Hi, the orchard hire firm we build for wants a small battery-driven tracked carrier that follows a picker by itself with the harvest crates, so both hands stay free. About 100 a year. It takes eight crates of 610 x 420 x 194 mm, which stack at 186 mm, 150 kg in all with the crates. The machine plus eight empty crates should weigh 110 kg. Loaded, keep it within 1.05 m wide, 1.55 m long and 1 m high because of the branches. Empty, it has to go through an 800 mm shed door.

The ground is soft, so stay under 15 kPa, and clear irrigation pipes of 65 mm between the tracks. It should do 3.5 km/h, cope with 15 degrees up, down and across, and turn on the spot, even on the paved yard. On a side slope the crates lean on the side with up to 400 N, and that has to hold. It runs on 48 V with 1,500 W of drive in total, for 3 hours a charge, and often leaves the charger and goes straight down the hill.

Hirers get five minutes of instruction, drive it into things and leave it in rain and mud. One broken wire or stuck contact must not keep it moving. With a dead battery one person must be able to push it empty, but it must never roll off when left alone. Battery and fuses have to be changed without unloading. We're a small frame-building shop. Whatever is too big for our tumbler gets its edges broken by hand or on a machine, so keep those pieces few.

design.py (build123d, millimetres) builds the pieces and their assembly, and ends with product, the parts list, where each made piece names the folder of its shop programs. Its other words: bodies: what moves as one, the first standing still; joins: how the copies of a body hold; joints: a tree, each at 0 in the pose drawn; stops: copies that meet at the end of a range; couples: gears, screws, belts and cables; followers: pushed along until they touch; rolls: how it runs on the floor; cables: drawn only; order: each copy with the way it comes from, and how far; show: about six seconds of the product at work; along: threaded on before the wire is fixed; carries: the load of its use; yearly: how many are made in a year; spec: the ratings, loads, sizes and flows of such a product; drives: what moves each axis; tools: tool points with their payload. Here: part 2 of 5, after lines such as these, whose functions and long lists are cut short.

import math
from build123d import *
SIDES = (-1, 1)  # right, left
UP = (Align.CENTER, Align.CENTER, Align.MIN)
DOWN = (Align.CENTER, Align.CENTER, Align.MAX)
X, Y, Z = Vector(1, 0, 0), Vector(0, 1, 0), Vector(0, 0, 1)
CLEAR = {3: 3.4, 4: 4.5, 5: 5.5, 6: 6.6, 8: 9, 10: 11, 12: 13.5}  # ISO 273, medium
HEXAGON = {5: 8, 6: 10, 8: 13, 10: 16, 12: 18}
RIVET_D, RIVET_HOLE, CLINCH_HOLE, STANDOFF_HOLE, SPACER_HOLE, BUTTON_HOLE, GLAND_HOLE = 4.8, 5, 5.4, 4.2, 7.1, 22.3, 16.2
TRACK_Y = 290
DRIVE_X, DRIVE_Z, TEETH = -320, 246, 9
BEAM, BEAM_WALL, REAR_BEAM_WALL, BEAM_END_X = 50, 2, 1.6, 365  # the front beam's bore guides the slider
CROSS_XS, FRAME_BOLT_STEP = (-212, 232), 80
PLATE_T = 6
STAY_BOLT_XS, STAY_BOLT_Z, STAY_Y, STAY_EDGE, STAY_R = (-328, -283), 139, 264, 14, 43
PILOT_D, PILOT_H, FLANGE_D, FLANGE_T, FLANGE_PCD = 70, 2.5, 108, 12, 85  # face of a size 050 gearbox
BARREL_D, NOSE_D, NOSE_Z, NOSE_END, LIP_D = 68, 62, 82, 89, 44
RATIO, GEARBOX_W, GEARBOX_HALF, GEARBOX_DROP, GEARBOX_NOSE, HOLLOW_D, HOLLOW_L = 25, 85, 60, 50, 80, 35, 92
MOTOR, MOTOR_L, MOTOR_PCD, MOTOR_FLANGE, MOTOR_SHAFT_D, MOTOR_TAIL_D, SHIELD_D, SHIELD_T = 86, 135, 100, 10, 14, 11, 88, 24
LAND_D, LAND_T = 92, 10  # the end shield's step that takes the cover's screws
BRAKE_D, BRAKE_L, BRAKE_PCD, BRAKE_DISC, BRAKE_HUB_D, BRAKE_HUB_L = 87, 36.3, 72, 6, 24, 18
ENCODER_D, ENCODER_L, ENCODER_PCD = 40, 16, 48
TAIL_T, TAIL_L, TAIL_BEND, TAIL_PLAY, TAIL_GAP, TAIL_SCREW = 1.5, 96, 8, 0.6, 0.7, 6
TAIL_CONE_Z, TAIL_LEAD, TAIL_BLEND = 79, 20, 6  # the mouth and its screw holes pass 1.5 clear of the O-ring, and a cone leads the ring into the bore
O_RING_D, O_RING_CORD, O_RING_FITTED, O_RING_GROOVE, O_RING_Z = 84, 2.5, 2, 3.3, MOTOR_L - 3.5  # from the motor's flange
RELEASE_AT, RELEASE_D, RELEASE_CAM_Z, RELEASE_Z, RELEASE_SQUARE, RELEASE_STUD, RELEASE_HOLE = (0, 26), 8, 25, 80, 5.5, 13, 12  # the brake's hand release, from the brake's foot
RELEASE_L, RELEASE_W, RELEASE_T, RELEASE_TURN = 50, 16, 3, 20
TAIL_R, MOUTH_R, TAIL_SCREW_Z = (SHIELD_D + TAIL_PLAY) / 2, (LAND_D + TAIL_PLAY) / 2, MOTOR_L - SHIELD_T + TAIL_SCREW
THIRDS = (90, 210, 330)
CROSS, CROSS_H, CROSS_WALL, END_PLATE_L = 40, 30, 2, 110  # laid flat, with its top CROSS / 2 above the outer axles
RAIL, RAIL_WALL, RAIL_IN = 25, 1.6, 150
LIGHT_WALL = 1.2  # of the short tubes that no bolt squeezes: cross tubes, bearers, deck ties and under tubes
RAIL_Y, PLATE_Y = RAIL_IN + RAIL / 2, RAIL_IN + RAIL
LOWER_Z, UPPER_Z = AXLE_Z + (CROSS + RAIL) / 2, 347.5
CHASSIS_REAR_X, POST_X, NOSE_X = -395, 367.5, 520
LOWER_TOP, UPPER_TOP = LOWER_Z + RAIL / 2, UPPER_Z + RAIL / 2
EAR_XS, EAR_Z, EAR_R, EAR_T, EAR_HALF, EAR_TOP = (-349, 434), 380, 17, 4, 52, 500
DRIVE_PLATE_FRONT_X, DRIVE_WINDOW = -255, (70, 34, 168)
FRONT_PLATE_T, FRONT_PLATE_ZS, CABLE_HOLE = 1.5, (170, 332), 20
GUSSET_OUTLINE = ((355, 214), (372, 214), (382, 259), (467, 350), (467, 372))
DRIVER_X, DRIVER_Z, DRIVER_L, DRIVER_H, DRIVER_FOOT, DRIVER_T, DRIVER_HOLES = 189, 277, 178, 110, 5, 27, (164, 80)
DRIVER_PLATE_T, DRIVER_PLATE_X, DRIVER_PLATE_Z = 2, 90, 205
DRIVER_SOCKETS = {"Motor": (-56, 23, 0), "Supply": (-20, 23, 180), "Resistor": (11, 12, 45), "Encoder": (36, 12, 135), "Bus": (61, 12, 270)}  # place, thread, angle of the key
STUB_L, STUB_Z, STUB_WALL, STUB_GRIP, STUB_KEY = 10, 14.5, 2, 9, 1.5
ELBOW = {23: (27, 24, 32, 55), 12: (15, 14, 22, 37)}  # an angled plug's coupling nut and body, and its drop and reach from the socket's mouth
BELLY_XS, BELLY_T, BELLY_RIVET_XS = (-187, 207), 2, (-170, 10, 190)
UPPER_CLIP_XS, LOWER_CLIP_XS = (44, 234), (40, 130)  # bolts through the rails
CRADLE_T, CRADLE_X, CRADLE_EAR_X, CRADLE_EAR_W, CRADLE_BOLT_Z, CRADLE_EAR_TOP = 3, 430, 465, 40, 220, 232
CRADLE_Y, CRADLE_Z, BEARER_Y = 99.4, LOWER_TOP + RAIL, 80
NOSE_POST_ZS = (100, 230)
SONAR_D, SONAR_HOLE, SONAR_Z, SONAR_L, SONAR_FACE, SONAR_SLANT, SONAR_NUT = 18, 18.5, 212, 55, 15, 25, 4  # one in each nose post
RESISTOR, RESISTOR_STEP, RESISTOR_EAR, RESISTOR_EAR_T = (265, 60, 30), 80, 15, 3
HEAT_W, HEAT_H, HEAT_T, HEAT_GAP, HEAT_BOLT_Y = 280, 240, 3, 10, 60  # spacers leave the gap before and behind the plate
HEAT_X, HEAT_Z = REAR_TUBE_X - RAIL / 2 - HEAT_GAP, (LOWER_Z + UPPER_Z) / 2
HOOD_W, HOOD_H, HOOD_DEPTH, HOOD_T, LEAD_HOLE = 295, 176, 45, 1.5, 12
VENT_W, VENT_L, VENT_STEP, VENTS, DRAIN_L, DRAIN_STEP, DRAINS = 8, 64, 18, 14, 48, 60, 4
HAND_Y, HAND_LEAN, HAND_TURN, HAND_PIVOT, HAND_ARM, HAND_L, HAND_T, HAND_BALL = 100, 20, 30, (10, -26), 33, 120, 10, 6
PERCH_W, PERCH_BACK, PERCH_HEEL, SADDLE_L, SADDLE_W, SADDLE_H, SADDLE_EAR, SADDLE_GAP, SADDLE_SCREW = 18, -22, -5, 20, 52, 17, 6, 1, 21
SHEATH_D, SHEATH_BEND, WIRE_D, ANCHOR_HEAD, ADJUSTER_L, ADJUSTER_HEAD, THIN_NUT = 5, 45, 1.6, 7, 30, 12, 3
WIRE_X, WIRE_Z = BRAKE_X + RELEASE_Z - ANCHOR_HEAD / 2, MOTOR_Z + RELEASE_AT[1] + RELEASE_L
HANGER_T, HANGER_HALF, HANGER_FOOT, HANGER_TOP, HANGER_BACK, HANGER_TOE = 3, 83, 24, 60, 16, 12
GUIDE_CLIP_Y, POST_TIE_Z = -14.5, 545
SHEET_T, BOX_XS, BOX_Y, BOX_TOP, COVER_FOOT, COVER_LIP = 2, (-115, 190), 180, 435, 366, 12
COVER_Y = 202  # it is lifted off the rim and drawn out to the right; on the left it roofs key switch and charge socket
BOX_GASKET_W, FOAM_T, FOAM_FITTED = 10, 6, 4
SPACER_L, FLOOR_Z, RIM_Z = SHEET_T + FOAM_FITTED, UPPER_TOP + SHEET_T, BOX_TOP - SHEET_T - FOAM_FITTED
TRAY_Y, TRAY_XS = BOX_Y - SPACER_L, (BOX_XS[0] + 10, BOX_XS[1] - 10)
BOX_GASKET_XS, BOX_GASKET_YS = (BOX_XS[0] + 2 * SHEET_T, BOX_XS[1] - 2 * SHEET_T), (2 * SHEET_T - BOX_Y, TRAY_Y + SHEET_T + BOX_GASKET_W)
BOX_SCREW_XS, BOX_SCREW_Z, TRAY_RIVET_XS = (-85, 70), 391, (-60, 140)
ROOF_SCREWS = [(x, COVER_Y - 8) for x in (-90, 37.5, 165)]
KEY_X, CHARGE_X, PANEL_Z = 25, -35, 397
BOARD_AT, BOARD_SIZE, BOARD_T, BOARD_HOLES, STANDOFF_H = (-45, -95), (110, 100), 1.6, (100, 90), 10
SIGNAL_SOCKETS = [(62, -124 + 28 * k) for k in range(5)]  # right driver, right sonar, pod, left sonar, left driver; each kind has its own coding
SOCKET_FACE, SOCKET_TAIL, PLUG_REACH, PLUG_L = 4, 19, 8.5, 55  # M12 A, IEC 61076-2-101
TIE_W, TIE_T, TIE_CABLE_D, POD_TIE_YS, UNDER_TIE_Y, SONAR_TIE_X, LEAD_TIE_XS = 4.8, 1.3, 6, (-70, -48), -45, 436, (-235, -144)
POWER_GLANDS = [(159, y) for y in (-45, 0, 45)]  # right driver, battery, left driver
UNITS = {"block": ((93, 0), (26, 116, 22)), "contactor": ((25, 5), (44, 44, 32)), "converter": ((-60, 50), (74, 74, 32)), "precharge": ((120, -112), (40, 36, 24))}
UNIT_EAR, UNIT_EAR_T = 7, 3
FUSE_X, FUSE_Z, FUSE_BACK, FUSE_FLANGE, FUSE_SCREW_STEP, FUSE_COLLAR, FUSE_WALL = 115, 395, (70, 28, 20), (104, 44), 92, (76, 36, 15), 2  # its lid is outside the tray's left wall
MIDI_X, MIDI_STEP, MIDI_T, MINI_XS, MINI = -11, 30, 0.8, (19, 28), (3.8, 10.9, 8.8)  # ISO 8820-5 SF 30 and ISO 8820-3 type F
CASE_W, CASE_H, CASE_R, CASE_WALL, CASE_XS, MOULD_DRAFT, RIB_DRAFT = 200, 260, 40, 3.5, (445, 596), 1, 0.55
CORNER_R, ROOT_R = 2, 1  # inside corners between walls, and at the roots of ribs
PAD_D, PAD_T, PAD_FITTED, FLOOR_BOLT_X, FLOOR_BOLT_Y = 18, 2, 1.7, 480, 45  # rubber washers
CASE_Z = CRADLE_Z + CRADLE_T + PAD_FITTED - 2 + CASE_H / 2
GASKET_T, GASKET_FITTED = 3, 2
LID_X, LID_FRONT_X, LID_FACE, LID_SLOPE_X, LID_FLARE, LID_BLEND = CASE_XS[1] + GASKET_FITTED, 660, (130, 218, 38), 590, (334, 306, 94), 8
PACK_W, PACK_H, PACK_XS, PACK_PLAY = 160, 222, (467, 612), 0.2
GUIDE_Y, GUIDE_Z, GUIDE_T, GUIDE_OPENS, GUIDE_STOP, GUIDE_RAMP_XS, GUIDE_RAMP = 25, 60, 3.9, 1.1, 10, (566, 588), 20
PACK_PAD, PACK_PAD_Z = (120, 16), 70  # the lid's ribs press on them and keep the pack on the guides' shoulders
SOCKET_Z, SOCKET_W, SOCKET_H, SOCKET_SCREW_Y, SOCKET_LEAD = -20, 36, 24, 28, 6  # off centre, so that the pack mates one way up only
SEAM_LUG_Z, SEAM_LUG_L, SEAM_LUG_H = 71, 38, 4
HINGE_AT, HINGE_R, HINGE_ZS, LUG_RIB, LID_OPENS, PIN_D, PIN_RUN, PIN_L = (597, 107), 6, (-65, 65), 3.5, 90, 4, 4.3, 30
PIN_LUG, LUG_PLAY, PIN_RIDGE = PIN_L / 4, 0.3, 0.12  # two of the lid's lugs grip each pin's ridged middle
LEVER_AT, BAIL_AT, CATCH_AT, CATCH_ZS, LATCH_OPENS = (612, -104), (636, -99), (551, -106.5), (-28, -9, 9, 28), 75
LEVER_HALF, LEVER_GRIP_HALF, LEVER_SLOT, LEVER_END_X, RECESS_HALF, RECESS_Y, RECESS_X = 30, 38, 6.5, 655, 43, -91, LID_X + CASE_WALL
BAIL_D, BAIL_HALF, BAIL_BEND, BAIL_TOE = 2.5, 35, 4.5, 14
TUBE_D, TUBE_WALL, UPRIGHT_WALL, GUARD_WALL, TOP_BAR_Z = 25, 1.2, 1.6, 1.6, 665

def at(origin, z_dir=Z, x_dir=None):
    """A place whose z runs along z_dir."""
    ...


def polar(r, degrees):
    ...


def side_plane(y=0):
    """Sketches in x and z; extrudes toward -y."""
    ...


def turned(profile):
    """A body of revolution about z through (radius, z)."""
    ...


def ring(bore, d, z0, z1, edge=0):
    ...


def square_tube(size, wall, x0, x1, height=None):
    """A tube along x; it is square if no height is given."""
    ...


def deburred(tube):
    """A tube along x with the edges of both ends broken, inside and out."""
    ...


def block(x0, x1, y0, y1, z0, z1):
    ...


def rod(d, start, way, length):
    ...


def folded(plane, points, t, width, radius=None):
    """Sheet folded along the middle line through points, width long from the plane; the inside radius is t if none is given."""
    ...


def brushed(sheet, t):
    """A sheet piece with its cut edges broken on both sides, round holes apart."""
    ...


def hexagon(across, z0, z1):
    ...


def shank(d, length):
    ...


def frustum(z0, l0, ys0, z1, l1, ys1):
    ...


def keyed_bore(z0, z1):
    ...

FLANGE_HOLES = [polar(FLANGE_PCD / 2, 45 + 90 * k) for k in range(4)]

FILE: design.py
def make_drive_stay():
    foot = STAY_BOLT_Z - STAY_EDGE
    with BuildPart() as p:
        with BuildSketch() as s:
            Polygon((STAY_BOLT_XS[0] - STAY_EDGE, foot), (STAY_BOLT_XS[1] + STAY_EDGE, foot), (STAY_BOLT_XS[1] + STAY_EDGE, foot + 2 * STAY_EDGE),
                    (DRIVE_X + STAY_R - 12, DRIVE_Z), (DRIVE_X - STAY_R + 25, DRIVE_Z), align=None)
            fillet(s.vertices().group_by(Axis.Y)[0], 6)
            with Locations((DRIVE_X, DRIVE_Z)):
                Circle(STAY_R)
                Circle(NOSE_D / 2 + 0.2, mode=Mode.SUBTRACT)
            with Locations(*[(x, STAY_BOLT_Z) for x in STAY_BOLT_XS]):
                Circle(CLEAR[8] / 2, mode=Mode.SUBTRACT)
        extrude(amount=PLATE_T)
    return p.part


MOTOR_HOLES = [polar(MOTOR_PCD / 2, 45 + 90 * k) for k in range(4)]


def make_gearbox_case():
    """Output along y, input along x below it."""
    half = GEARBOX_W / 2
    with BuildPart() as p:
        with BuildSketch(side_plane()):
            with Locations((0, -12)):
                RectangleRounded(2 * GEARBOX_HALF, 2 * GEARBOX_HALF + 24, 14)
        extrude(amount=half, both=True)
        for z in (-20, 0, 20, 40):  # cooling grooves
            for e in SIDES:
                add(block(e * GEARBOX_HALF, e * (GEARBOX_HALF - 4), 10 - half, half - 10, z + 12, z + 4), mode=Mode.SUBTRACT)
        add(rod(PILOT_D - 0.05, (0, -half - PILOT_H, 0), Y, GEARBOX_W + 2 * PILOT_H))
        add(rod(76, (GEARBOX_HALF - 14, 0, -GEARBOX_DROP), X, GEARBOX_NOSE - GEARBOX_HALF))
        with BuildSketch(Plane.YZ.offset(GEARBOX_NOSE)):
            with Locations((0, -GEARBOX_DROP)):
                RectangleRounded(MOTOR, MOTOR, 6)
        extrude(amount=-14)
        for e in SIDES:  # oil plugs
            add(at((GEARBOX_NOSE - 7, e * MOTOR / 2, -GEARBOX_DROP), e * Y, Z) * hexagon(HEXAGON[8], 0, 5))
        for d, length in ((HOLLOW_D + 0.1, HOLLOW_L + 2), (78, 25)):
            add(rod(d, (0, -length / 2, 0), Y, length), mode=Mode.SUBTRACT)
        for d, x0 in ((24.1, -50), (PILOT_D, GEARBOX_NOSE - 3)):
            add(rod(d, (x0, 0, -GEARBOX_DROP), X, GEARBOX_NOSE - x0), mode=Mode.SUBTRACT)
        add([rod(8, (x, e * half, z), -e * Y, 16) for x, z in FLANGE_HOLES for e in SIDES], mode=Mode.SUBTRACT)
        add([rod(6, (GEARBOX_NOSE, y, z - GEARBOX_DROP), -X, 14) for y, z in MOTOR_HOLES], mode=Mode.SUBTRACT)
    return p.part


def make_gearbox_output():
    with BuildPart() as p:
        Cylinder(HOLLOW_D / 2, HOLLOW_L)
        Cylinder(GEARBOX_DROP - 12.5, 24)
        add(keyed_bore(-HOLLOW_L / 2, HOLLOW_L / 2), mode=Mode.SUBTRACT)
    return p.part


def keyed_shaft(d, key, z0, z1):
    """A motor's shaft with the key that it is sold with."""
    with BuildPart() as p:
        add(rod(d, (0, 0, z0), Z, z1 - z0))
        add(block(-key / 2, key / 2, 0, d / 2 + 0.4 * key, z0, z1))
    return p.part


def make_gearbox_input():
    """Along z, from the motor's flange."""
    with BuildPart() as p:
        add(rod(24, (0, 0, -4), -Z, GEARBOX_NOSE + 45.9))
        add(keyed_shaft(MOTOR_SHAFT_D, 5, -32, -4), mode=Mode.SUBTRACT)
    return p.part


def make_motor_stator():
    """Along z from its flange; +y is up."""
    shield = MOTOR_L - SHIELD_T
    with BuildPart() as p:
        with BuildSketch():
            RectangleRounded(MOTOR, MOTOR, 6)
        extrude(amount=shield)
        add(rod(LAND_D, (0, 0, shield), Z, LAND_T))
        with BuildSketch(Plane.XY.offset(MOTOR_FLANGE)):  # the corners are cut back for the flange's screws
            with Locations(*[polar(MOTOR_PCD / 2 + 8, 45 + 90 * k) for k in range(4)]):
                Circle(13.5)
        extrude(amount=MOTOR_L, mode=Mode.SUBTRACT)
        add(rod(PILOT_D - 0.05, (0, 0, 0), -Z, 2.5))
        add(rod(SHIELD_D, (0, 0, shield), Z, SHIELD_T))
        add(ring(2 * (TAIL_R - O_RING_FITTED), SHIELD_D + 2, O_RING_Z - O_RING_GROOVE / 2, O_RING_Z + O_RING_GROOVE / 2), mode=Mode.SUBTRACT)
        add(block(-20, 20, MOTOR / 2, MOTOR / 2 + 28, shield - 45, shield - 5))  # terminal box
        add([rod(MOTOR_SHAFT_D + 1.1, (0, 0, -3), Z, MOTOR_L + 3), rod(43, (0, 0, 14), Z, MOTOR_L - 32)], mode=Mode.SUBTRACT)
        add([rod(CLEAR[6], (x, y, 0), Z, MOTOR_FLANGE) for x, y in MOTOR_HOLES], mode=Mode.SUBTRACT)
        add([rod(4, (*polar(BRAKE_PCD / 2, a), MOTOR_L), -Z, 11) for a in THIRDS], mode=Mode.SUBTRACT)
        add([rod(4, (*polar(LAND_D / 2, a + 60), TAIL_SCREW_Z), polar(-1, a + 60), 9) for a in THIRDS], mode=Mode.SUBTRACT)
    return p.part


def make_motor_rotor():
    with BuildPart() as p:
        add(keyed_shaft(MOTOR_SHAFT_D, 5, -30, -3.5))
        add([rod(MOTOR_SHAFT_D + 1, (0, 0, -3.5), Z, MOTOR_L + 3.5), rod(42, (0, 0, 14.1), Z, MOTOR_L - 32.2)])
        add(keyed_shaft(MOTOR_TAIL_D, 4, MOTOR_L, MOTOR_L + BRAKE_HUB_L))
        add(rod(8, (0, 0, MOTOR_L), Z, BRAKE_L + ENCODER_L - 3))
    return p.part


def make_brake_body():
    with BuildPart() as p:
        add(ring(BRAKE_HUB_D + 0.2, BRAKE_D, BRAKE_DISC + 0.2, BRAKE_L, 0.8))
        with PolarLocations(BRAKE_PCD / 2, 3, THIRDS[0]):
            Cylinder(4, BRAKE_DISC + 1, align=UP)
            Cylinder(2.15, BRAKE_L, align=UP, mode=Mode.SUBTRACT)
        add([rod(3, (e * ENCODER_PCD / 2, 0, BRAKE_L), -Z, 7) for e in SIDES], mode=Mode.SUBTRACT)
        with Locations((*RELEASE_AT, RELEASE_CAM_Z - 0.1)):  # the release cam works either way, as far as its pocket allows
            add(rod(RELEASE_D + 0.1, (0, 0, 0), Z, BRAKE_L), mode=Mode.SUBTRACT)
            add([block(-1, 1, 0, -7.5, 0, 4.2).rotate(Axis.Z, k * RELEASE_TURN / 2) for k in range(-2, 3)], mode=Mode.SUBTRACT)
    return p.part


def make_release_spindle():
    """Its ball ramp draws the brake's armature back, and the brake's springs turn it home."""
    half = RELEASE_SQUARE / 2
    with BuildPart() as p:
        add([rod(RELEASE_D, (0, 0, RELEASE_CAM_Z), Z, RELEASE_Z - RELEASE_CAM_Z), block(-1, 1, 0, -7, RELEASE_CAM_Z, RELEASE_CAM_Z + 4)])
        add([block(-half, half, -half, half, RELEASE_Z, RELEASE_Z + RELEASE_T - 0.2), rod(5, (0, 0, RELEASE_Z), Z, RELEASE_STUD)])
    return p.part


def make_release_lever():
    with BuildPart() as p:
        with BuildSketch():
            with Locations((0, RELEASE_L / 2)):
                SlotCenterToCenter(RELEASE_L, RELEASE_W, rotation=90)
            Rectangle(RELEASE_SQUARE + 0.2, RELEASE_SQUARE + 0.2, mode=Mode.SUBTRACT)
            with Locations((0, RELEASE_L)):
                Circle(CLEAR[5] / 2, mode=Mode.SUBTRACT)
        extrude(amount=RELEASE_T)
    return p.part


def make_brake_disc():
    with BuildPart() as p:
        add([rod(BRAKE_PCD - 10, (0, 0, 0.1), Z, BRAKE_DISC), rod(BRAKE_HUB_D, (0, 0, 0.1), Z, BRAKE_HUB_L)])
        add(keyed_shaft(MOTOR_TAIL_D, 4, 0, BRAKE_HUB_L + 1), mode=Mode.SUBTRACT)
    return p.part


def make_encoder_body():
    with BuildPart() as p:
        Cylinder(ENCODER_D / 2, ENCODER_L, align=UP)
        with BuildSketch():
            SlotCenterToCenter(ENCODER_PCD, 9)
            with GridLocations(ENCODER_PCD, 0, 2, 1):
                Circle(CLEAR[3] / 2, mode=Mode.SUBTRACT)
        extrude(amount=2)
        add([rod(14.2, (0, 0, 0), Z, ENCODER_L - 2), rod(31, (0, 0, 6.5), Z, 2)], mode=Mode.SUBTRACT)
    return p.part


def make_encoder_disc():
    with BuildPart() as p:
        add([ring(8, 14, 1, ENCODER_L - 3), ring(8, 30, 7, 8)])
    return p.part


def make_o_ring():
    with BuildPart() as p:
        Torus((O_RING_D + O_RING_CORD) / 2, O_RING_CORD / 2)
    return p.part


def tail_face(out):
    """Edges of the cover's inside, or of a face that lies out from it, from the axis to the mouth."""
    lead = math.radians(TAIL_LEAD)
    cone, run = TAIL_CONE_Z - out * math.tan(lead / 2), (MOUTH_R - TAIL_R) / math.tan(lead)
    corners = [(0, -out), (TAIL_R + out, -out), (TAIL_R + out, cone), (MOUTH_R + out, cone + run), (MOUTH_R + out, TAIL_L - TAIL_GAP)]
    with BuildLine() as line:
        FilletPolyline(*corners, radius=[TAIL_BEND + out, TAIL_BLEND - out, TAIL_BLEND + out])
    return line.edges()


def make_tail_cover():
    """Its inside bottom lies at z = 0 and its mouth is up."""
    with BuildPart() as p:
        with BuildSketch(Plane.XZ):
            with BuildLine():
                add(tail_face(0))
                add(tail_face(TAIL_T))
                Line((0, 0), (0, -TAIL_T))
                Line((MOUTH_R, TAIL_L - TAIL_GAP), (MOUTH_R + TAIL_T, TAIL_L - TAIL_GAP))
            make_face()
        revolve(axis=Axis.Z)
        Cylinder(GLAND_HOLE / 2, 4 * TAIL_T, mode=Mode.SUBTRACT)
        with Locations(RELEASE_AT):
            Cylinder(RELEASE_HOLE / 2, 4 * TAIL_T, mode=Mode.SUBTRACT)
        add([rod(CLEAR[4], (0, 0, TAIL_L - TAIL_SCREW), polar(1, a + 60), LAND_D) for a in THIRDS], mode=Mode.SUBTRACT)
    return p.part


# ---------------------------------------------------------------- brake release
def make_anchor_bolt():
    """The wire passes through its head along x, and the wire's nipple lies behind it."""
    with BuildPart() as p:
        add([hexagon(HEXAGON[6], 0, ANCHOR_HEAD), shank(5, 12)])
        add(rod(2, (-10, 0, ANCHOR_HEAD / 2), X, 20), mode=Mode.SUBTRACT)
    return p.part


def make_cable_adjuster():
    with BuildPart() as p:
        add([hexagon(HEXAGON[5], 0, ADJUSTER_HEAD), shank(6, ADJUSTER_L)])
        add([rod(2.5, (0, 0, ADJUSTER_HEAD), -Z, ADJUSTER_HEAD + ADJUSTER_L), rod(SHEATH_D + 0.4, (0, 0, ADJUSTER_HEAD), -Z, ADJUSTER_HEAD - 4)], mode=Mode.SUBTRACT)
    return p.part


HANGER_H = UPPER_TOP - WIRE_Z
HANGER_WEB = [(HANGER_HALF - 2 * HANGER_T, HANGER_FOOT / 2), (HANGER_HALF - 5 * HANGER_T, HANGER_FOOT / 2), (HANGER_TOP / 2, HANGER_H - 10), (HANGER_TOP / 2, HANGER_H)]


def make_cable_hanger():
    """It hangs under the tray and takes the thrust of both sheaths. Its web lies on z = 0, with y up; its ears stand toward +z."""
    t, x, tip = HANGER_T, HANGER_HALF - HANGER_T / 2, HANGER_T + HANGER_BACK + HANGER_TOE
    with BuildPart() as p:
        add(folded(side_plane(HANGER_FOOT / 2), [(-x, tip), (-x, t / 2), (x, t / 2), (x, tip)], t, HANGER_FOOT))
        with BuildSketch():
            Polygon(*HANGER_WEB[1:], *[(-u, v) for u, v in HANGER_WEB[:0:-1]], align=None)
        extrude(amount=t)
        add(rod(CLEAR[6], (-HANGER_HALF, 0, t + HANGER_BACK), X, 2 * HANGER_HALF), mode=Mode.SUBTRACT)
    return p.part


NIPPLE_AT = Vector(HAND_PIVOT) + Vector(polar(HAND_ARM, -90 - HAND_TURN / 2))
SHEATH_YS = [e * (SHEATH_D + 0.4) / 2 for e in SIDES]


def saddle(way):
    """The half of the hand lever's clamp that lies over (1) or under (-1) a bar along x."""
    with BuildPart() as p:
        with BuildSketch(Plane.XY.offset(way * SADDLE_GAP / 2)):
            SlotOverall(SADDLE_W, SADDLE_L / 2, rotation=90)
        extrude(amount=way * (SADDLE_EAR if way > 0 else SADDLE_H))
        add(rod(2 * SADDLE_H, (-SADDLE_L / 2, 0, 0), X, SADDLE_L))
        add([rod(TUBE_D, (-SADDLE_L, 0, 0), X, 2 * SADDLE_L), block(-SADDLE_L, SADDLE_L, -SADDLE_W, SADDLE_W, way * SADDLE_GAP / 2, -way * SADDLE_W)], mode=Mode.SUBTRACT)
        add([rod(CLEAR[5] if way > 0 else 5, (0, e * SADDLE_SCREW, 0), way * Z, SADDLE_W) for e in SIDES], mode=Mode.SUBTRACT)
    return p.part


def make_hand_lever_cap():
    return saddle(1)


def make_hand_lever_body():
    (px, pz), top, foot = HAND_PIVOT, 2 - SADDLE_H, NIPPLE_AT.Y - 8
    with BuildPart() as p:
        with BuildSketch(side_plane()):
            Polygon((PERCH_BACK, foot), (PERCH_HEEL + 3, foot), (px + 8, pz - 8), (px + 8, top), (-SADDLE_L / 2, top), (PERCH_BACK, pz), align=None)
        extrude(amount=PERCH_W / 2, both=True)
        add(saddle(-1))
        add(block(PERCH_HEEL, HAND_L, -HAND_T / 2 - 0.2, HAND_T / 2 + 0.2, -SADDLE_H - 1, foot), mode=Mode.SUBTRACT)
        add(rod(5, (px, -PERCH_W / 2, pz), Y, PERCH_W))
        for y in SHEATH_YS:
            add([rod(SHEATH_D + 0.2, (PERCH_BACK, y, NIPPLE_AT.Y), X, 8), rod(2, (PERCH_BACK, y, NIPPLE_AT.Y), X, PERCH_HEEL - PERCH_BACK)], mode=Mode.SUBTRACT)
    return p.part


def make_hand_lever():
    """Its heel rests on the body; squeezed, its ball meets the bar."""
    px, pz = HAND_PIVOT
    run, rise = polar(HAND_L, math.degrees(math.asin((-pz - TUBE_D / 2 - HAND_BALL) / HAND_L)) - HAND_TURN)
    bx, bz, foot = px + run, pz + rise, NIPPLE_AT.Y - 6
    with BuildPart() as p:
        with BuildSketch(side_plane()):
            Polygon((PERCH_HEEL, foot + 18), (PERCH_HEEL, foot), (px, foot), (px + 35, pz - 28), (bx, bz - 4), (bx, bz + 3), (px + 40, pz - 18), (px + 5, pz + 3), (px - 5, pz + 3), align=None)
            with Locations(HAND_PIVOT, (bx, bz)):
                Circle(HAND_BALL)
            with Locations(HAND_PIVOT):
                Circle(2.55, mode=Mode.SUBTRACT)
        extrude(amount=HAND_T / 2, both=True)
        add([rod(2, (PERCH_HEEL, y, NIPPLE_AT.Y), X, NIPPLE_AT.X - PERCH_HEEL) for y in SHEATH_YS], mode=Mode.SUBTRACT)
    return p.part


# ---------------------------------------------------------------- chassis
CROSS_HALF = TRACK_Y - BEAM / 2 - PLATE_T
LOWER_RAIL_XS, UPPER_RAIL_XS = (CHASSIS_REAR_X, NOSE_X), (CHASSIS_REAR_X, POST_X + RAIL / 2)
POST_ZS = (LOWER_TOP, UPPER_Z - RAIL / 2)


def make_cross_beam():
    return square_tube(CROSS, CROSS_WALL, -CROSS_HALF, CROSS_HALF, CROSS_H)


def make_end_plate():
    with BuildPart() as p:
        with BuildSketch():
            RectangleRounded(END_PLATE_L, BEAM, 6)
            with GridLocations(FRAME_BOLT_STEP, 0, 2, 1):
                Circle(CLEAR[10] / 2, mode=Mode.SUBTRACT)
            Circle(3, mode=Mode.SUBTRACT)  # vents the cross beam
        extrude(amount=PLATE_T)
    return p.part


def riveted_rail(xs, rivets, way, bolts=(), wall=RAIL_WALL):
    with BuildPart() as p:
        add(square_tube(RAIL, wall, *xs))
        add([*[rod(RIVET_HOLE, (x, 0, 0), way, RAIL) for x in rivets], *[rod(CLEAR[5], (x, -RAIL, 0), Y, 2 * RAIL) for x in bolts]], mode=Mode.SUBTRACT)
    return p.part


def make_lower_rail():
    return deburred(riveted_rail(LOWER_RAIL_XS, BELLY_RIVET_XS, -Z, LOWER_CLIP_XS))


def make_upper_rail():
    return riveted_rail(UPPER_RAIL_XS, TRAY_RIVET_XS, Z, UPPER_CLIP_XS)


def make_post():
    return square_tube(RAIL, RAIL_WALL, *POST_ZS)


def make_nose_post():
    with BuildPart() as p:
        add(square_tube(RAIL, RAIL_WALL, *NOSE_POST_ZS))
        add(rod(SONAR_HOLE, (SONAR_Z, 0, -RAIL), Z, 2 * RAIL), mode=Mode.SUBTRACT)
    return p.part


def make_cross_tube():
    return square_tube(RAIL, LIGHT_WALL, -RAIL_IN, RAIL_IN)


REAR_TUBE_HOLES = [(-HEAT_BOLT_Y, Y), (HEAT_BOLT_Y, Y), (GUIDE_CLIP_Y, Z)]  # for the heat plate and the release cables' clip; in the lower tube the third is a drain


def make_rear_tube():
    with BuildPart() as p:
        add(square_tube(RAIL, RAIL_WALL, -RAIL_IN, RAIL_IN))
        add([rod(CLEAR[5], Vector(x, 0, 0) - way * RAIL, way, 2 * RAIL) for x, way in REAR_TUBE_HOLES], mode=Mode.SUBTRACT)
    return p.part


def drive_plate_blank():
    foot, ear = LOWER_Z - RAIL / 4, EAR_XS[0]
    with BuildPart() as p:
        with BuildSketch() as s:
            Polygon((CHASSIS_REAR_X + 5, foot), (DRIVE_PLATE_FRONT_X, foot), (DRIVE_PLATE_FRONT_X, UPPER_Z + 5), (ear + 40, UPPER_Z + 5), (ear, EAR_Z + 1.5 * EAR_R), (CHASSIS_REAR_X + 5, UPPER_Z + 5), align=None)
            fillet(s.vertices().sort_by(Axis.Y)[-1], EAR_R)
            with Locations((ear, EAR_Z)):
                Circle(CLEAR[10] / 2, mode=Mode.SUBTRACT)
            with Locations((DRIVE_X, DRIVE_Z)):
                Circle(PILOT_D / 2 + 0.1, mode=Mode.SUBTRACT)
            with Locations((DRIVE_X, DRIVE_WINDOW[2])):
                SlotOverall(*DRIVE_WINDOW[:2], mode=Mode.SUBTRACT)
        extrude(amount=PLATE_T)
    return p.part


def make_drive_plate():
    with BuildPart() as p:
        add(drive_plate_blank())
        with Locations(*[(DRIVE_X + x, DRIVE_Z + z) for x, z in FLANGE_HOLES]):
            Cylinder(CLEAR[8] / 2, PLATE_T, align=UP, mode=Mode.SUBTRACT)
    return p.part


def front_plate_blank():
    with BuildPart() as p:
        with BuildSketch():
            with Locations((0, sum(FRONT_PLATE_ZS) / 2)):
                RectangleRounded(2 * RAIL_Y, FRONT_PLATE_ZS[1] - FRONT_PLATE_ZS[0], 8)
            with Locations((0, CASE_Z + SOCKET_Z)):  # for the battery's cable
                Circle(CABLE_HOLE / 2, mode=Mode.SUBTRACT)
        extrude(amount=FRONT_PLATE_T)
    return p.part


def make_front_plate():
    return brushed(front_plate_blank(), FRONT_PLATE_T)


def make_front_gusset():
    top = EAR_Z + EAR_R
    with BuildPart() as p:
        with BuildSketch() as s:
            Polygon(*GUSSET_OUTLINE, (EAR_XS[1] + 12, top), (EAR_XS[1] - 20, top), (EAR_XS[1] - 45, UPPER_TOP + 5), (GUSSET_OUTLINE[0][0], UPPER_TOP + 5), align=None)
            fillet(s.vertices(), 4)
            with Locations((EAR_XS[1], EAR_Z)):
                Circle(CLEAR[10] / 2, mode=Mode.SUBTRACT)
        extrude(amount=PLATE_T)
    return p.part


DRIVER_SCREWS = [(a * DRIVER_HOLES[0] / 2, b * DRIVER_HOLES[1] / 2) for a in SIDES for b in SIDES]


def make_driver_plate():
    with BuildPart() as p:
        with BuildSketch() as s:
            with Locations((DRIVER_PLATE_X, DRIVER_PLATE_Z)):
                Rectangle(POST_X - RAIL / 2 + 15 - DRIVER_PLATE_X, POST_ZS[1] + 15 - DRIVER_PLATE_Z, align=Align.MIN)
            with Locations((POST_X - RAIL / 2, POST_ZS[1])):
                Rectangle(2 * POST_X, POST_X, align=(Align.CENTER, Align.MIN), mode=Mode.SUBTRACT)
                Rectangle(POST_X, POST_X, align=(Align.MIN, Align.CENTER), mode=Mode.SUBTRACT)
            fillet(s.vertices().group_by(Axis.X)[0].sort_by(Axis.Y)[0], 10)
            with Locations(*[(DRIVER_X + x, DRIVER_Z + z) for x, z in DRIVER_SCREWS]):
                Circle(CLEAR[5] / 2, mode=Mode.SUBTRACT)
            with Locations((DRIVER_X, DRIVER_Z)):  # air reaches the driver's heat plate
                RectangleRounded(DRIVER_HOLES[0] - 24, DRIVER_HOLES[1], 10, mode=Mode.SUBTRACT)
        extrude(amount=DRIVER_PLATE_T)
    return p.part


def make_motor_driver():
    """Its heat plate lies on z = 0; its sockets are in the lower edge."""
    with BuildPart() as p:
        with BuildSketch():
            RectangleRounded(DRIVER_L, DRIVER_H, 5)
            with Locations(*DRIVER_SCREWS):
                Circle(CLEAR[5] / 2, mode=Mode.SUBTRACT)
        extrude(amount=DRIVER_FOOT)
        with BuildSketch():
            RectangleRounded(DRIVER_L - 30, DRIVER_H, 5)
        extrude(amount=DRIVER_T)
        add(frustum(DRIVER_T, 112, (-10, 53), DRIVER_T + 3, 110, (-10, 52)).moved(Pos(14, 0)))  # two steps above, and a bay with a sloping roof below
        add(frustum(DRIVER_T, 88, (-10, 51), DRIVER_T + 8, 84, (-10, 49)).moved(Pos(25, 0)))
        add(frustum(DRIVER_T, 112, (-53, 2), DRIVER_T + 18, 106, (-51, -10)).moved(Pos(14, 0)))
        for x, d, key in DRIVER_SOCKETS.values():
            bore = d - 2 * STUB_WALL
            with Locations(socket_mouth(x)):
                add(ring(bore, d, -STUB_L, 0))
                add(block(bore / 2 - 1, bore / 2 + 0.5, -STUB_KEY / 2, STUB_KEY / 2, -STUB_L, -1).rotate(Axis.Z, key))
    return p.part


def socket_mouth(x):
    """On the driver: z runs out of the socket, and x toward the middle of the carrier."""
    return at((x, -DRIVER_H / 2 - STUB_L, STUB_Z), -Y, -Z)


def make_angled_plug(name):
    """It stands on a socket's mouth, and its lead leaves along x."""
    _, d, key = DRIVER_SOCKETS[name]
    (nut, body, drop, reach), insert = ELBOW[d], d - 2 * STUB_WALL - 0.2
    with BuildPart() as p:
        add([ring(0, nut, -STUB_GRIP, 6, 0.8), ring(0, body, 0, drop + body / 2, 2)])
        add(at((0, 0, drop), X) * turned([(0, 0), (body / 2 - 1, 0), (body / 2 - 1, reach - 12), (body / 2 - 3, reach), (0, reach)]))
        add(ring(insert, d, -STUB_GRIP, 0), mode=Mode.SUBTRACT)
        add(block(insert / 2 - 1.1, d / 2 - 1, -STUB_KEY / 2 - 0.1, STUB_KEY / 2 + 0.1, -STUB_GRIP, 0).rotate(Axis.Z, key), mode=Mode.SUBTRACT)
    return p.part


RESISTOR_SCREWS = [(e * (RESISTOR[0] - RESISTOR_EAR) / 2, 0) for e in SIDES]
HEAT_BOLTS = [(a * HEAT_BOLT_Y, b * (UPPER_Z - HEAT_Z)) for a in SIDES for b in SIDES]


def make_brake_resistor():
    length, width, height = RESISTOR
    with BuildPart() as p:
        Box(length - 2 * RESISTOR_EAR, width, height, align=UP)
        chamfer(p.edges().filter_by(Axis.X).group_by(Axis.Z)[-1], 5)
        with BuildSketch():
            RectangleRounded(length, width, 4)
            with Locations(*RESISTOR_SCREWS):
                Circle(CLEAR[5] / 2, mode=Mode.SUBTRACT)
        extrude(amount=RESISTOR_EAR_T)
    return p.part


def make_heat_plate():
    """Like the shield it is drawn with x to the right, y up and z toward the rear."""
    with BuildPart() as p:
        with BuildSketch():
            RectangleRounded(HEAT_W, HEAT_H, 8)
            with Locations(*HEAT_BOLTS, *[(x, e * RESISTOR_STEP / 2) for x, _ in RESISTOR_SCREWS for e in SIDES]):
                Circle(CLEAR[5] / 2, mode=Mode.SUBTRACT)
        extrude(amount=HEAT_T)
    return p.part


HOOD_VENTS = [((k - (VENTS - 1) / 2) * VENT_STEP, e * RESISTOR_STEP / 2) for k in range(VENTS) for e in SIDES]
HOOD_DRAINS, HOOD_DRAIN_Z = [(k - (DRAINS - 1) / 2) * DRAIN_STEP for k in range(DRAINS)], (HEAT_GAP + HOOD_DEPTH) / 2


def make_heat_shield():
    """From the heat plate's rear face: a shut roof, a slotted back and floor, and two sides that pass the plate's edges."""
    t, x, y, back, foot = HOOD_T, (HOOD_W - HOOD_T) / 2, (HOOD_H - HOOD_T) / 2, HOOD_DEPTH + HOOD_T / 2, HEAT_GAP + HOOD_T / 2
    half = [(HEAT_H / 2, foot), (y, foot), (y, back)]
    with BuildPart() as p:
        add(folded(Plane.YZ.offset(2 * t - HOOD_W / 2), [*half, *[(-u, v) for u, v in half[::-1]]], t, HOOD_W - 4 * t))
        add(folded(side_plane(HOOD_H / 2 - 2 * t), [(-x, 0), (-x, back), (x, back), (x, 0)], t, HOOD_H - 4 * t))
        with BuildSketch(Plane.XY.offset(HOOD_DEPTH)), Locations(*HOOD_VENTS):
            SlotOverall(VENT_L, VENT_W, rotation=90)
        extrude(amount=t, mode=Mode.SUBTRACT)
        with BuildSketch(side_plane(t - HOOD_H / 2)), Locations(*[(u, HOOD_DRAIN_Z) for u in HOOD_DRAINS]):
            SlotOverall(DRAIN_L, VENT_W)
        extrude(amount=t, mode=Mode.SUBTRACT)
        add([rod(CLEAR[5], (*c, HEAT_GAP), Z, t) for c in HEAT_BOLTS], mode=Mode.SUBTRACT)
        add([rod(LEAD_HOLE, (e * HOOD_W / 2, e * RESISTOR_STEP / 2, RESISTOR[2] / 2), -e * X, t) for e in SIDES], mode=Mode.SUBTRACT)
    return brushed(p.part, t)


def make_belly_plate():
    with BuildPart() as p:
        with BuildSketch():
            with Locations((sum(BELLY_XS) / 2, 0)):
                RectangleRounded(BELLY_XS[1] - BELLY_XS[0], 2 * PLATE_Y, 8)
                with GridLocations(240, 160, 2, 2):  # drains
                    SlotOverall(40, 8, mode=Mode.SUBTRACT)
            with Locations(*[(x, e * RAIL_Y) for x in BELLY_RIVET_XS for e in SIDES]):
                Circle(RIVET_HOLE / 2, mode=Mode.SUBTRACT)
        extrude(amount=BELLY_T)
    return p.part


CRADLE_END_X = NOSE_X - 5
CRADLE_HALF = CRADLE_Y - CRADLE_T

BEARER_XS = (POST_X - RAIL / 2, CRADLE_END_X)


def make_bearer():
    return square_tube(RAIL, LIGHT_WALL, *BEARER_XS)


def make_cradle():
    t, z = CRADLE_T, CRADLE_Z + CRADLE_T / 2
    with BuildPart() as p:
        add(block(CRADLE_X, CRADLE_END_X, -CRADLE_HALF, CRADLE_HALF, CRADLE_Z, CRADLE_Z + t))
        y = CRADLE_Y + t / 2
        add(folded(Plane.YZ.offset(CRADLE_EAR_X - CRADLE_EAR_W / 2), [(-y, CRADLE_EAR_TOP), (-y, z), (y, z), (y, CRADLE_EAR_TOP)], t, CRADLE_EAR_W))
        add(rod(CLEAR[6], (CRADLE_EAR_X, -CASE_W, CRADLE_BOLT_Z), Y, 2 * CASE_W), mode=Mode.SUBTRACT)
        add([rod(CLEAR[6], (FLOOR_BOLT_X, e * FLOOR_BOLT_Y, CRADLE_Z), Z, t) for e in SIDES], mode=Mode.SUBTRACT)
    return p.part


def make_sonar():
    """It looks along z; its face is slanted toward +y, the carrier's side, so that the beam covers the track and the deck's corner."""
    with BuildPart() as p:
        add(rod(SONAR_D, (0, 0, SONAR_FACE), -Z, SONAR_L))
        split(bisect_by=Plane((0, -SONAR_D / 2, SONAR_FACE), z_dir=(0, *polar(1, 90 - SONAR_SLANT))), keep=Keep.BOTTOM)
    return p.part


# ---------------------------------------------------------------- control box
UNIT_SCREWS = [(x, y + e * (size[1] / 2 + UNIT_EAR)) for (x, y), size in UNITS.values() for e in SIDES]
BOARD_SCREWS = [(BOARD_AT[0] + a * BOARD_HOLES[0] / 2, BOARD_AT[1] + b * BOARD_HOLES[1] / 2) for a in SIDES for b in SIDES]
TRAY_RIVETS = [(x, e * RAIL_Y) for x in TRAY_RIVET_XS for e in SIDES]
TRAY_FLOOR_HOLES = [*[(*c, RIVET_HOLE) for c in TRAY_RIVETS], *[(*c, CLINCH_HOLE) for c in UNIT_SCREWS], *[(*c, STANDOFF_HOLE) for c in BOARD_SCREWS],
                    *[(*c, GLAND_HOLE) for c in SIGNAL_SOCKETS], *[(*c, 20.2) for c in POWER_GLANDS]]
TRAY_WALL_HOLES = [*[(x, -1, BOX_SCREW_Z, SPACER_HOLE) for x in BOX_SCREW_XS], (KEY_X, 1, PANEL_Z, BUTTON_HOLE), (CHARGE_X, 1, PANEL_Z, 16.2),
                   *[(FUSE_X + e * FUSE_SCREW_STEP / 2, 1, FUSE_Z, CLINCH_HOLE) for e in SIDES]]
FUSE_WINDOW = (FUSE_BACK[0] + 1, FUSE_BACK[1] + 1, 3)


def make_tray():
    y, z, flange = TRAY_Y - SHEET_T / 2, UPPER_TOP + SHEET_T / 2, RIM_Z - SHEET_T / 2
    with BuildPart() as p:
        add(folded(Plane.YZ.offset(TRAY_XS[0]), [(-y, RIM_Z), (-y, z), (y, z), (y, flange), (COVER_Y, flange)], SHEET_T, TRAY_XS[1] - TRAY_XS[0]))
        add([rod(d, (hx, hy, UPPER_TOP), Z, SHEET_T) for hx, hy, d in TRAY_FLOOR_HOLES], mode=Mode.SUBTRACT)
        add([rod(d, (hx, e * TRAY_Y, hz), -e * Y, SHEET_T) for hx, e, hz, d in TRAY_WALL_HOLES], mode=Mode.SUBTRACT)
        add([rod(SPACER_HOLE, (*c, RIM_Z), -Z, SHEET_T) for c in ROOF_SCREWS], mode=Mode.SUBTRACT)
        with BuildSketch(side_plane(TRAY_Y)), Locations((FUSE_X, FUSE_Z)):
            RectangleRounded(*FUSE_WINDOW)
        extrude(amount=SHEET_T, mode=Mode.SUBTRACT)
    return p.part


def make_tray_end():
    """Drawn in y and z; its ear carries the rim on to the tray's flange."""
    ear = BOX_GASKET_YS[1]
    with BuildPart() as p:
        with BuildSketch():
            Polygon((-TRAY_Y, UPPER_TOP), (TRAY_Y, UPPER_TOP), (TRAY_Y, RIM_Z - 16), (ear, RIM_Z - 4), (ear, RIM_Z), (-TRAY_Y, RIM_Z), align=None)
        extrude(amount=SHEET_T)
    return p.part


def make_box_cover():
    t, z, bend = SHEET_T, BOX_TOP - SHEET_T / 2, 2 * SHEET_T
    (x0, x1), y, lip = BOX_XS, BOX_Y - t / 2, COVER_FOOT + t / 2
    with BuildPart() as p:
        add(folded(Plane.YZ.offset(x0 + bend), [(-BOX_Y - COVER_LIP, lip), (-y, lip), (-y, z), (COVER_Y, z)], t, x1 - x0 - 2 * bend))
        add(folded(side_plane(COVER_Y), [(x0 + t / 2, COVER_FOOT), (x0 + t / 2, z), (x1 - t / 2, z), (x1 - t / 2, COVER_FOOT)], t, COVER_Y + BOX_Y - bend))
        add([rod(CLEAR[4], (x, -BOX_Y, BOX_SCREW_Z), Y, t) for x in BOX_SCREW_XS], mode=Mode.SUBTRACT)
        add([rod(CLEAR[4], (*c, BOX_TOP), -Z, t) for c in ROOF_SCREWS], mode=Mode.SUBTRACT)
    return brushed(p.part, t)


def make_box_gasket():
    (x0, x1), (y0, y1) = BOX_GASKET_XS, BOX_GASKET_YS
    with BuildPart() as p:
        with BuildSketch(), Locations(((x0 + x1) / 2, (y0 + y1) / 2)):
            Rectangle(x1 - x0, y1 - y0)
            RectangleRounded(x1 - x0 - 2 * BOX_GASKET_W, y1 - y0 - 2 * BOX_GASKET_W, 3, mode=Mode.SUBTRACT)
        extrude(amount=FOAM_T)
    return p.part


def make_control_board():
    with BuildPart() as p:
        with BuildSketch():
            Rectangle(*BOARD_SIZE)
            with GridLocations(*BOARD_HOLES, 2, 2):
                Circle(1.6, mode=Mode.SUBTRACT)
        extrude(amount=BOARD_T)
    return p.part


def make_unit(name):
    """A housed electrical unit with two screw ears."""
    length, width, height = UNITS[name][1]
    with BuildPart() as p:
        with BuildSketch():
            RectangleRounded(length, width, 3)
        extrude(amount=height)
        chamfer(p.faces().sort_by(Axis.Z)[-1].edges(), 1)
        with BuildSketch():
            SlotCenterToCenter(width + 2 * UNIT_EAR, 14, rotation=90)
            with GridLocations(0, width + 2 * UNIT_EAR, 1, 2):
                Circle(CLEAR[4] / 2, mode=Mode.SUBTRACT)
        extrude(amount=UNIT_EAR_T)
    return p.part


MIDI_HOLES = [(MIDI_X + e * MIDI_STEP / 2, 0) for e in SIDES]


def fuse_prism(grow, z0, z1):
    """The outline of the fuse holder's collar, grown all round."""
    with BuildPart() as p:
        with BuildSketch(Plane.XY.offset(z0)):
            RectangleRounded(FUSE_COLLAR[0] + 2 * grow, FUSE_COLLAR[1] + 2 * grow, 5 + grow)
        extrude(amount=z1 - z0)
    return p.part


def make_fuse_holder():
    """Its flange seals on the wall at z = 0; its terminals are inside the box and its fuses outside."""
    with BuildPart() as p:
        with BuildSketch():
            RectangleRounded(*FUSE_FLANGE, 6)
            with GridLocations(FUSE_SCREW_STEP, 0, 2, 1):
                Circle(CLEAR[4] / 2, mode=Mode.SUBTRACT)
        extrude(amount=UNIT_EAR_T)
        with BuildSketch():
            RectangleRounded(*FUSE_BACK[:2], 3)
        extrude(amount=-FUSE_BACK[2])
        add(fuse_prism(0, UNIT_EAR_T, FUSE_COLLAR[2]))
        add(fuse_prism(-FUSE_WALL, UNIT_EAR_T, FUSE_COLLAR[2]), mode=Mode.SUBTRACT)
        add([rod(5, (*c, UNIT_EAR_T), -Z, 10) for c in MIDI_HOLES], mode=Mode.SUBTRACT)
        add([block(x - 0.4, x + 0.4, -MINI[1] / 2, MINI[1] / 2, UNIT_EAR_T, UNIT_EAR_T - 8) for x in MINI_XS], mode=Mode.SUBTRACT)
    return p.part


def make_fuse_lid():
    """It clips over the collar."""
    with BuildPart() as p:
        add(fuse_prism(FUSE_WALL, UNIT_EAR_T, FUSE_COLLAR[2] + FUSE_WALL))
        fillet(p.faces().sort_by(Axis.Z)[-1].edges(), 1.5)
        add(fuse_prism(0.1, UNIT_EAR_T, FUSE_COLLAR[2]), mode=Mode.SUBTRACT)
    return p.part


def make_main_fuse():
    with BuildPart() as p:
        with BuildSketch():
            RectangleRounded(MIDI_STEP + 11, 12, 2)
            with GridLocations(MIDI_STEP, 0, 2, 1):
                Circle(CLEAR[5] / 2, mode=Mode.SUBTRACT)
        extrude(amount=MIDI_T)
        Box(16, 12, 8, align=UP)
    return p.part


def make_tap_fuse():
    with BuildPart() as p:
        Box(*MINI, align=UP)
        Box(0.8, MINI[1], 7.5, align=DOWN)
        Box(0.8, 5.3, 7.5, align=DOWN, mode=Mode.SUBTRACT)
    return p.part


def make_key_switch():
    with BuildPart() as p:
        add(turned([(0, -16), (11, -16), (11, 0), (15, 0), (15, 7), (13, 9), (9.5, 9), (9.5, 12), (0, 12)]))
        add(block(-1, 1, -11, 11, 12, 36))
    return p.part


def make_contact_block():
    with BuildPart() as p:
        add(block(-14.5, 14.5, -14.5, 14.5, -6, 0))
        add(block(-10, 10, -19, 19, -30, -6))
    return p.part


def make_charge_socket():
    with BuildPart() as p:
        add(turned([(0, -9), (8, -9), (8, -2.5), (9.5, -2.5), (9.5, 0), (8, 0), (8, 11.5), (6.6, 11.5), (6.6, 2), (5.6, 2), (5.6, 11), (0, 11)]))
        with PolarLocations(3.8, 3):
            Cylinder(1, 11, align=UP, mode=Mode.SUBTRACT)
    return p.part


def make_signal_socket():
    face, floor = SOCKET_FACE, SOCKET_FACE - 9
    return turned([(0, -SOCKET_TAIL), (3.3, -SOCKET_TAIL), (3.3, -15), (8, -15), (8, 0), (10, 0), (10, face - 0.4), (9.6, face), (6, face), (6, floor), (4.2, floor), (4.2, face - 0.5), (0, face - 0.5)])


def make_signal_plug():
    return turned([(0, 9), (4.35, 9), (4.35, 0), (5.6, 0), (6, 0.4), (6, PLUG_REACH), (10, PLUG_REACH), (10, 14), (9.5, 14), (9.5, PLUG_L - 10), (8.7, PLUG_L - 10), (8.7, PLUG_L), (0, PLUG_L)])


def cable_tie(bundle, half):
    with BuildPart() as p:
        with BuildSketch():
            offset(bundle, amount=TIE_T)
            add(bundle, mode=Mode.SUBTRACT)
        extrude(amount=TIE_W / 2, both=True)
        add(block(-4, 4, -half, -half - 5.6, -3.95, 3.95))
    return p.part


def make_cable_tie():
    """Drawn round a square tube along z and the cable on its +y face."""
    half, peak = RAIL / 2 + 0.05, RAIL / 2 + TIE_CABLE_D + 0.3
    with BuildSketch() as bundle:
        Polygon((-half, -half), (half, -half), (half, half), (0, peak), (-half, half), align=None)
        fillet(bundle.vertices(), 3)
    return cable_tie(bundle.sketch, half)


def make_tube_tie(d, small, centre):
    """Drawn round a tube of diameter d, and cables of radius small whose centre lies on its +y side."""
    r = d / 2 + 0.05
    lean = math.degrees(math.asin((r - small) / centre))
    (x0, y0), (x1, y1) = polar(r, lean), polar(small, lean)
    with BuildSketch() as bundle:
        with BuildLine():
            ThreePointArc((-x0, y0), (0, -r), (x0, y0))
            ThreePointArc((x1, centre + y1), (0, centre + small), (-x1, centre + y1))
            for e in SIDES:
                Line((e * x0, y0), (e * x1, centre + y1))
        make_face()
    return cable_tie(bundle.sketch, r)


# ---------------------------------------------------------------- battery case (x as in the carrier, about the case's axis)
def case_inset(x):
    """How far the drafted wall lies inside the rim."""
    return abs(x - CASE_XS[1]) * math.tan(math.radians(MOULD_DRAFT))


def case_prism(inset, x0, x1):
    """The section at the rim, x0, drafted toward x1."""
    with BuildPart() as p:
        with BuildSketch(Plane.YZ.offset(x0)):
            RectangleRounded(CASE_W - 2 * inset, CASE_H - 2 * inset, CASE_R - inset)
        extrude(amount=abs(x1 - x0), dir=X * math.copysign(1, x1 - x0), taper=MOULD_DRAFT)
    return p.part


def wedge(z, t, x, xs):
    """A slab about z that is t thick at x and thins with a rib's draft toward the places xs."""
    half = lambda at_x: t / 2 - abs(at_x - x) * math.tan(math.radians(RIB_DRAFT))
    stations = sorted({x, *xs})
    with BuildPart() as p:
        with BuildSketch(side_plane()):
            Polygon(*[(u, z - half(u)) for u in stations], *[(u, z + half(u)) for u in stations[::-1]], align=None)
        extrude(amount=CASE_H, both=True)
    return p.part


def rib(outline, z, t, x):
    """A moulded rib with that outline in x and y, thickest at x."""
    box = outline.bounding_box()
    with BuildPart() as p:
        extrude(outline.moved(Pos(0, 0, z)), amount=t, both=True)
        add(wedge(z, t, x, (box.min.X, box.max.X)), mode=Mode.INTERSECT)
    return p.part


def outline(*corners):
    return Face(Wire.make_polygon(corners))


def off_ends(edges, *xs):
    """The edges that lie in no end face at these x, such as the rim, which stays flat for the gasket."""
    return edges.filter_by(lambda edge: all(abs(edge.center().X - x) > 0.1 for x in xs))


def hinge_lug(x_rim, way):
    """The outline of a lug that leans back on the case (-1) or forward on the lid (1)."""
    (hx, hy), side = HINGE_AT, CASE_W / 2
    with BuildSketch() as s:
        add(outline((x_rim, side - 2), (x_rim + 22 * way, side - 2), (x_rim + 3 * way, hy + HINGE_R - 1), (x_rim, hy + HINGE_R)))
        with Locations(HINGE_AT):
            Circle(HINGE_R)
        if way > 0:  # a horn that meets the case when the lid is open
            add(outline((x_rim, hy), (hx + side - hy, hy + 4), (hx + side - hy, hy + 14), (x_rim, hy + 15), (x_rim + 12, hy)))
    return s.face()


HINGE_LUGS = [(z, e) for z in HINGE_ZS for e in SIDES]
CASE_LUG_ZS, LID_LUG_ZS = ([z + e * (PIN_LUG + step) for z, e in HINGE_LUGS] for step in (LUG_PLAY + LUG_RIB / 2, -LUG_RIB / 2))
CASE_BOLT_Z = CRADLE_BOLT_Z - CASE_Z


def seam_lugs(x_rim, way):
    """Beside the latch, on the case (-1) or the lid (1)."""
    side, x = CASE_W / 2, x_rim + way * LUG_RIB
    return [rib(outline((x_rim, 2 - side), (x_rim, -side - SEAM_LUG_H), (x, 0.2 - side - SEAM_LUG_H), (x, 2 - side)), e * SEAM_LUG_Z, SEAM_LUG_L, x_rim) for e in SIDES]


def guide(e, tip, wall):
    """The outline of a guide: a shoulder behind the pack, a land beside it, and a ramp that leads it in."""
    back, (ramp, nose), inner = CASE_XS[0] + CASE_WALL - 1, GUIDE_RAMP_XS, wall - CASE_WALL
    land, rise = tip + GUIDE_OPENS, (nose - ramp) * math.tan(math.radians(GUIDE_RAMP))
    corners = [(back, tip - GUIDE_STOP - 0.4), (PACK_XS[0], tip - GUIDE_STOP), (PACK_XS[0], tip), (ramp, land), (nose, land + rise), (CASE_XS[1] - 2, inner + 0.5), (back, inner - 1)]
    return outline(*[(x, e * y) for x, y in corners])


def case_moulding():
    (x0, x1), side, (cx, cy) = CASE_XS, CASE_W / 2, CATCH_AT
    back = x0 + CASE_WALL
    with BuildSketch() as hook:
        add(outline((cx + 1, 2 - side), (cx, cy - 3), (x1, cy - 3.5), (x1, 2 - side)))
        with Locations(CATCH_AT):
            Circle(BAIL_D / 2, mode=Mode.SUBTRACT)
    with BuildPart() as p:
        add(case_prism(0, x1, x0))
        fillet(p.faces().sort_by(Axis.X)[0].edges(), CASE_WALL + CORNER_R)
        guards = [rib(outline((490, 3 - side), (500, -side - 2), (x1, -side - 3), (x1, 3 - side)), e * RECESS_HALF, LUG_RIB, x1) for e in SIDES]  # they guard the bail
        add([*guards, *[rib(hook.face(), z, LUG_RIB, x1) for z in CATCH_ZS]])
        fillet(off_ends(p.edges(Select.NEW), x1), ROOT_R)
        add(seam_lugs(x1, -1))
        fillet(off_ends(p.edges(Select.NEW), x1).filter_by(Axis.Z), ROOT_R)
        add([rib(hinge_lug(x1, -1), z, LUG_RIB, x1) for z in CASE_LUG_ZS])
        room = case_prism(CASE_WALL, x1, back).solid()
        add(room.fillet(CORNER_R, room.faces().sort_by(Axis.X)[0].edges()), mode=Mode.SUBTRACT)
        add([*[rib(guide(a, PACK_W / 2 + PACK_PLAY, side), b * GUIDE_Z, GUIDE_T, back) for a in SIDES for b in SIDES],  # guides for the pack: beside, under and over it
             *[rib(guide(a, PACK_H / 2 + PACK_PLAY * (a > 0), CASE_H / 2), b * GUIDE_Y, GUIDE_T, back).rotate(Axis.X, 90) for a in SIDES for b in SIDES],
             *[Solid.make_cone(3.75, 3.5, 11, Plane((back - 1, e * SOCKET_SCREW_Y, SOCKET_Z), z_dir=X)) for e in SIDES]])
        fillet(p.edges(Select.NEW), ROOT_R)
        add([socket_window(), *socket_pilots()], mode=Mode.SUBTRACT)
    return p.part


def socket_pilots():
    return [Solid.make_cone(1.45, 1.3, 11.5, Plane((CASE_XS[0], e * SOCKET_SCREW_Y, SOCKET_Z), z_dir=X)) for e in SIDES]


def socket_window():
    with BuildPart() as p:
        with BuildSketch(Plane.YZ.offset(CASE_XS[0])), Locations((0, SOCKET_Z)):
            Rectangle(SOCKET_W + 0.6, SOCKET_H + 0.6)
        extrude(amount=CASE_WALL, taper=-2)
    return p.part


CASE_HOLES = [*[(Vector(CRADLE_EAR_X, e * (CASE_W / 2 - case_inset(CRADLE_EAR_X)), CASE_BOLT_Z), e * Y) for e in SIDES],
              *[(Vector(FLOOR_BOLT_X, e * FLOOR_BOLT_Y, case_inset(FLOOR_BOLT_X) - CASE_H / 2), -Z) for e in SIDES]]


def make_battery_case():
    with BuildPart() as p:
        add(case_moulding())
        add([rod(CLEAR[6], place + way, -way, CASE_WALL + 2) for place, way in CASE_HOLES], mode=Mode.SUBTRACT)
        add(rod(PIN_RUN, (*HINGE_AT, -CASE_H / 2), Z, CASE_H), mode=Mode.SUBTRACT)
    return p.part


def lid_body(inset):
    """The case's section, cut back by eight facets to the front face."""
    def octagon(x, width, height, cut):
        y, z = width / 2, height / 2
        return Wire.make_polygon([(x, a, b) for a, b in ((y, z - cut), (y - cut, z), (cut - y, z), (-y, z - cut), (-y, cut - z), (cut - y, -z), (y - cut, -z), (y, cut - z))])
    with BuildPart() as facets:
        add(Solid.make_loft([octagon(LID_SLOPE_X, *LID_FLARE), octagon(LID_FRONT_X, *LID_FACE)], ruled=True))
        if inset:
            offset(amount=-inset, kind=Kind.INTERSECTION)
        fillet([edge for edge in facets.edges() if edge.center().X > LID_X], LID_BLEND - inset)
        add(case_prism(inset, LID_X, LID_FRONT_X + 1), mode=Mode.INTERSECT)
        if inset:  # where the facets meet the side wall
            fillet(off_ends(facets.edges(Select.NEW), LID_X), CORNER_R)
    return facets.part


def latch_recess(grow):
    x0, half = RECESS_X - grow, RECESS_HALF + grow
    with BuildPart() as p:
        with BuildSketch():
            Polygon((x0, -CASE_W), (x0, RECESS_Y + grow), (BAIL_AT[0] + 4 - grow / 2, RECESS_Y + 0.7 + grow), (LID_FRONT_X + 1, RECESS_Y + 26 + 1.6 * grow), (LID_FRONT_X + 1, -CASE_W), align=None)
        extrude(amount=half + 1, both=True)
        add(wedge(0, 2 * half + 1.2, LID_FRONT_X + 1, [x0]), mode=Mode.INTERSECT)
        fillet([edge for edge in off_ends(p.edges(), LID_FRONT_X + 1) if edge.center().Y > 1 - CASE_W], CORNER_R + grow)
    return p.part


def lid_hollow():
    half, front = RECESS_HALF + 2 * (CASE_WALL + CORNER_R), LID_FRONT_X + 1
    with BuildPart() as bulge:  # the wall behind the latch's recess, blended into the side wall
        add(block(LID_X, front, -CASE_W, 0, -half, half))
        add(case_prism(CASE_WALL, LID_X, front), mode=Mode.SUBTRACT)
        add(latch_recess(CASE_WALL))
        fillet(off_ends(bulge.edges(Select.NEW), LID_X, front), CORNER_R)
    with BuildPart() as p:
        add(lid_body(CASE_WALL))
        add([wedge(e * PACK_PAD_Z, 2.4, LID_FRONT_X, [PACK_XS[1] + FOAM_FITTED]) for e in SIDES], mode=Mode.SUBTRACT)  # ribs that press on the pack's pads
        fillet(p.edges(Select.NEW), ROOT_R)
        add(bulge.part, mode=Mode.SUBTRACT)
    return p.part


def lid_moulding():
    px, py = LEVER_AT
    nose = [Vector(px, py) + Vector(LEVER_SLOT, y).rotate(Axis.Z, -LATCH_OPENS) for y in (-5, -1)]  # it stops the open lever
    with BuildSketch() as lug:
        add(outline((LID_X, RECESS_Y + 2), (LID_X, nose[0].Y - 0.3), *nose, (px + 4, py), (px + 5, RECESS_Y + 2)))
        with Locations(LEVER_AT):
            Circle(5)
    with BuildPart() as p:
        add(lid_body(0))
        add(latch_recess(0), mode=Mode.SUBTRACT)
        add([rib(lug.face(), e * (PIN_LUG - LUG_RIB / 2), LUG_RIB, LID_X) for e in SIDES])
        add([rib(hinge_lug(LID_X, 1), z, LUG_RIB, LID_X) for z in LID_LUG_ZS])
        fillet(off_ends(p.edges(Select.NEW), LID_X), ROOT_R)
        add(seam_lugs(LID_X, 1))
        fillet(off_ends(p.edges(Select.NEW), LID_X).filter_by(Axis.Z), ROOT_R)
        add(lid_hollow(), mode=Mode.SUBTRACT)
    return p.part


def make_battery_lid():
    with BuildPart() as p:
        add(lid_moulding())
        add([rod(PIN_D, (*HINGE_AT, -CASE_H / 2), Z, CASE_H), rod(PIN_D, (*LEVER_AT, -PIN_L / 2), Z, PIN_L)], mode=Mode.SUBTRACT)
    return p.part


def make_lid_gasket():
    with BuildPart() as p:
        with BuildSketch():
            RectangleRounded(CASE_W, CASE_H, CASE_R)
            RectangleRounded(CASE_W - 2 * CASE_WALL, CASE_H - 2 * CASE_WALL, CASE_R - CASE_WALL, mode=Mode.SUBTRACT)
        extrude(amount=GASKET_T)
    return p.part
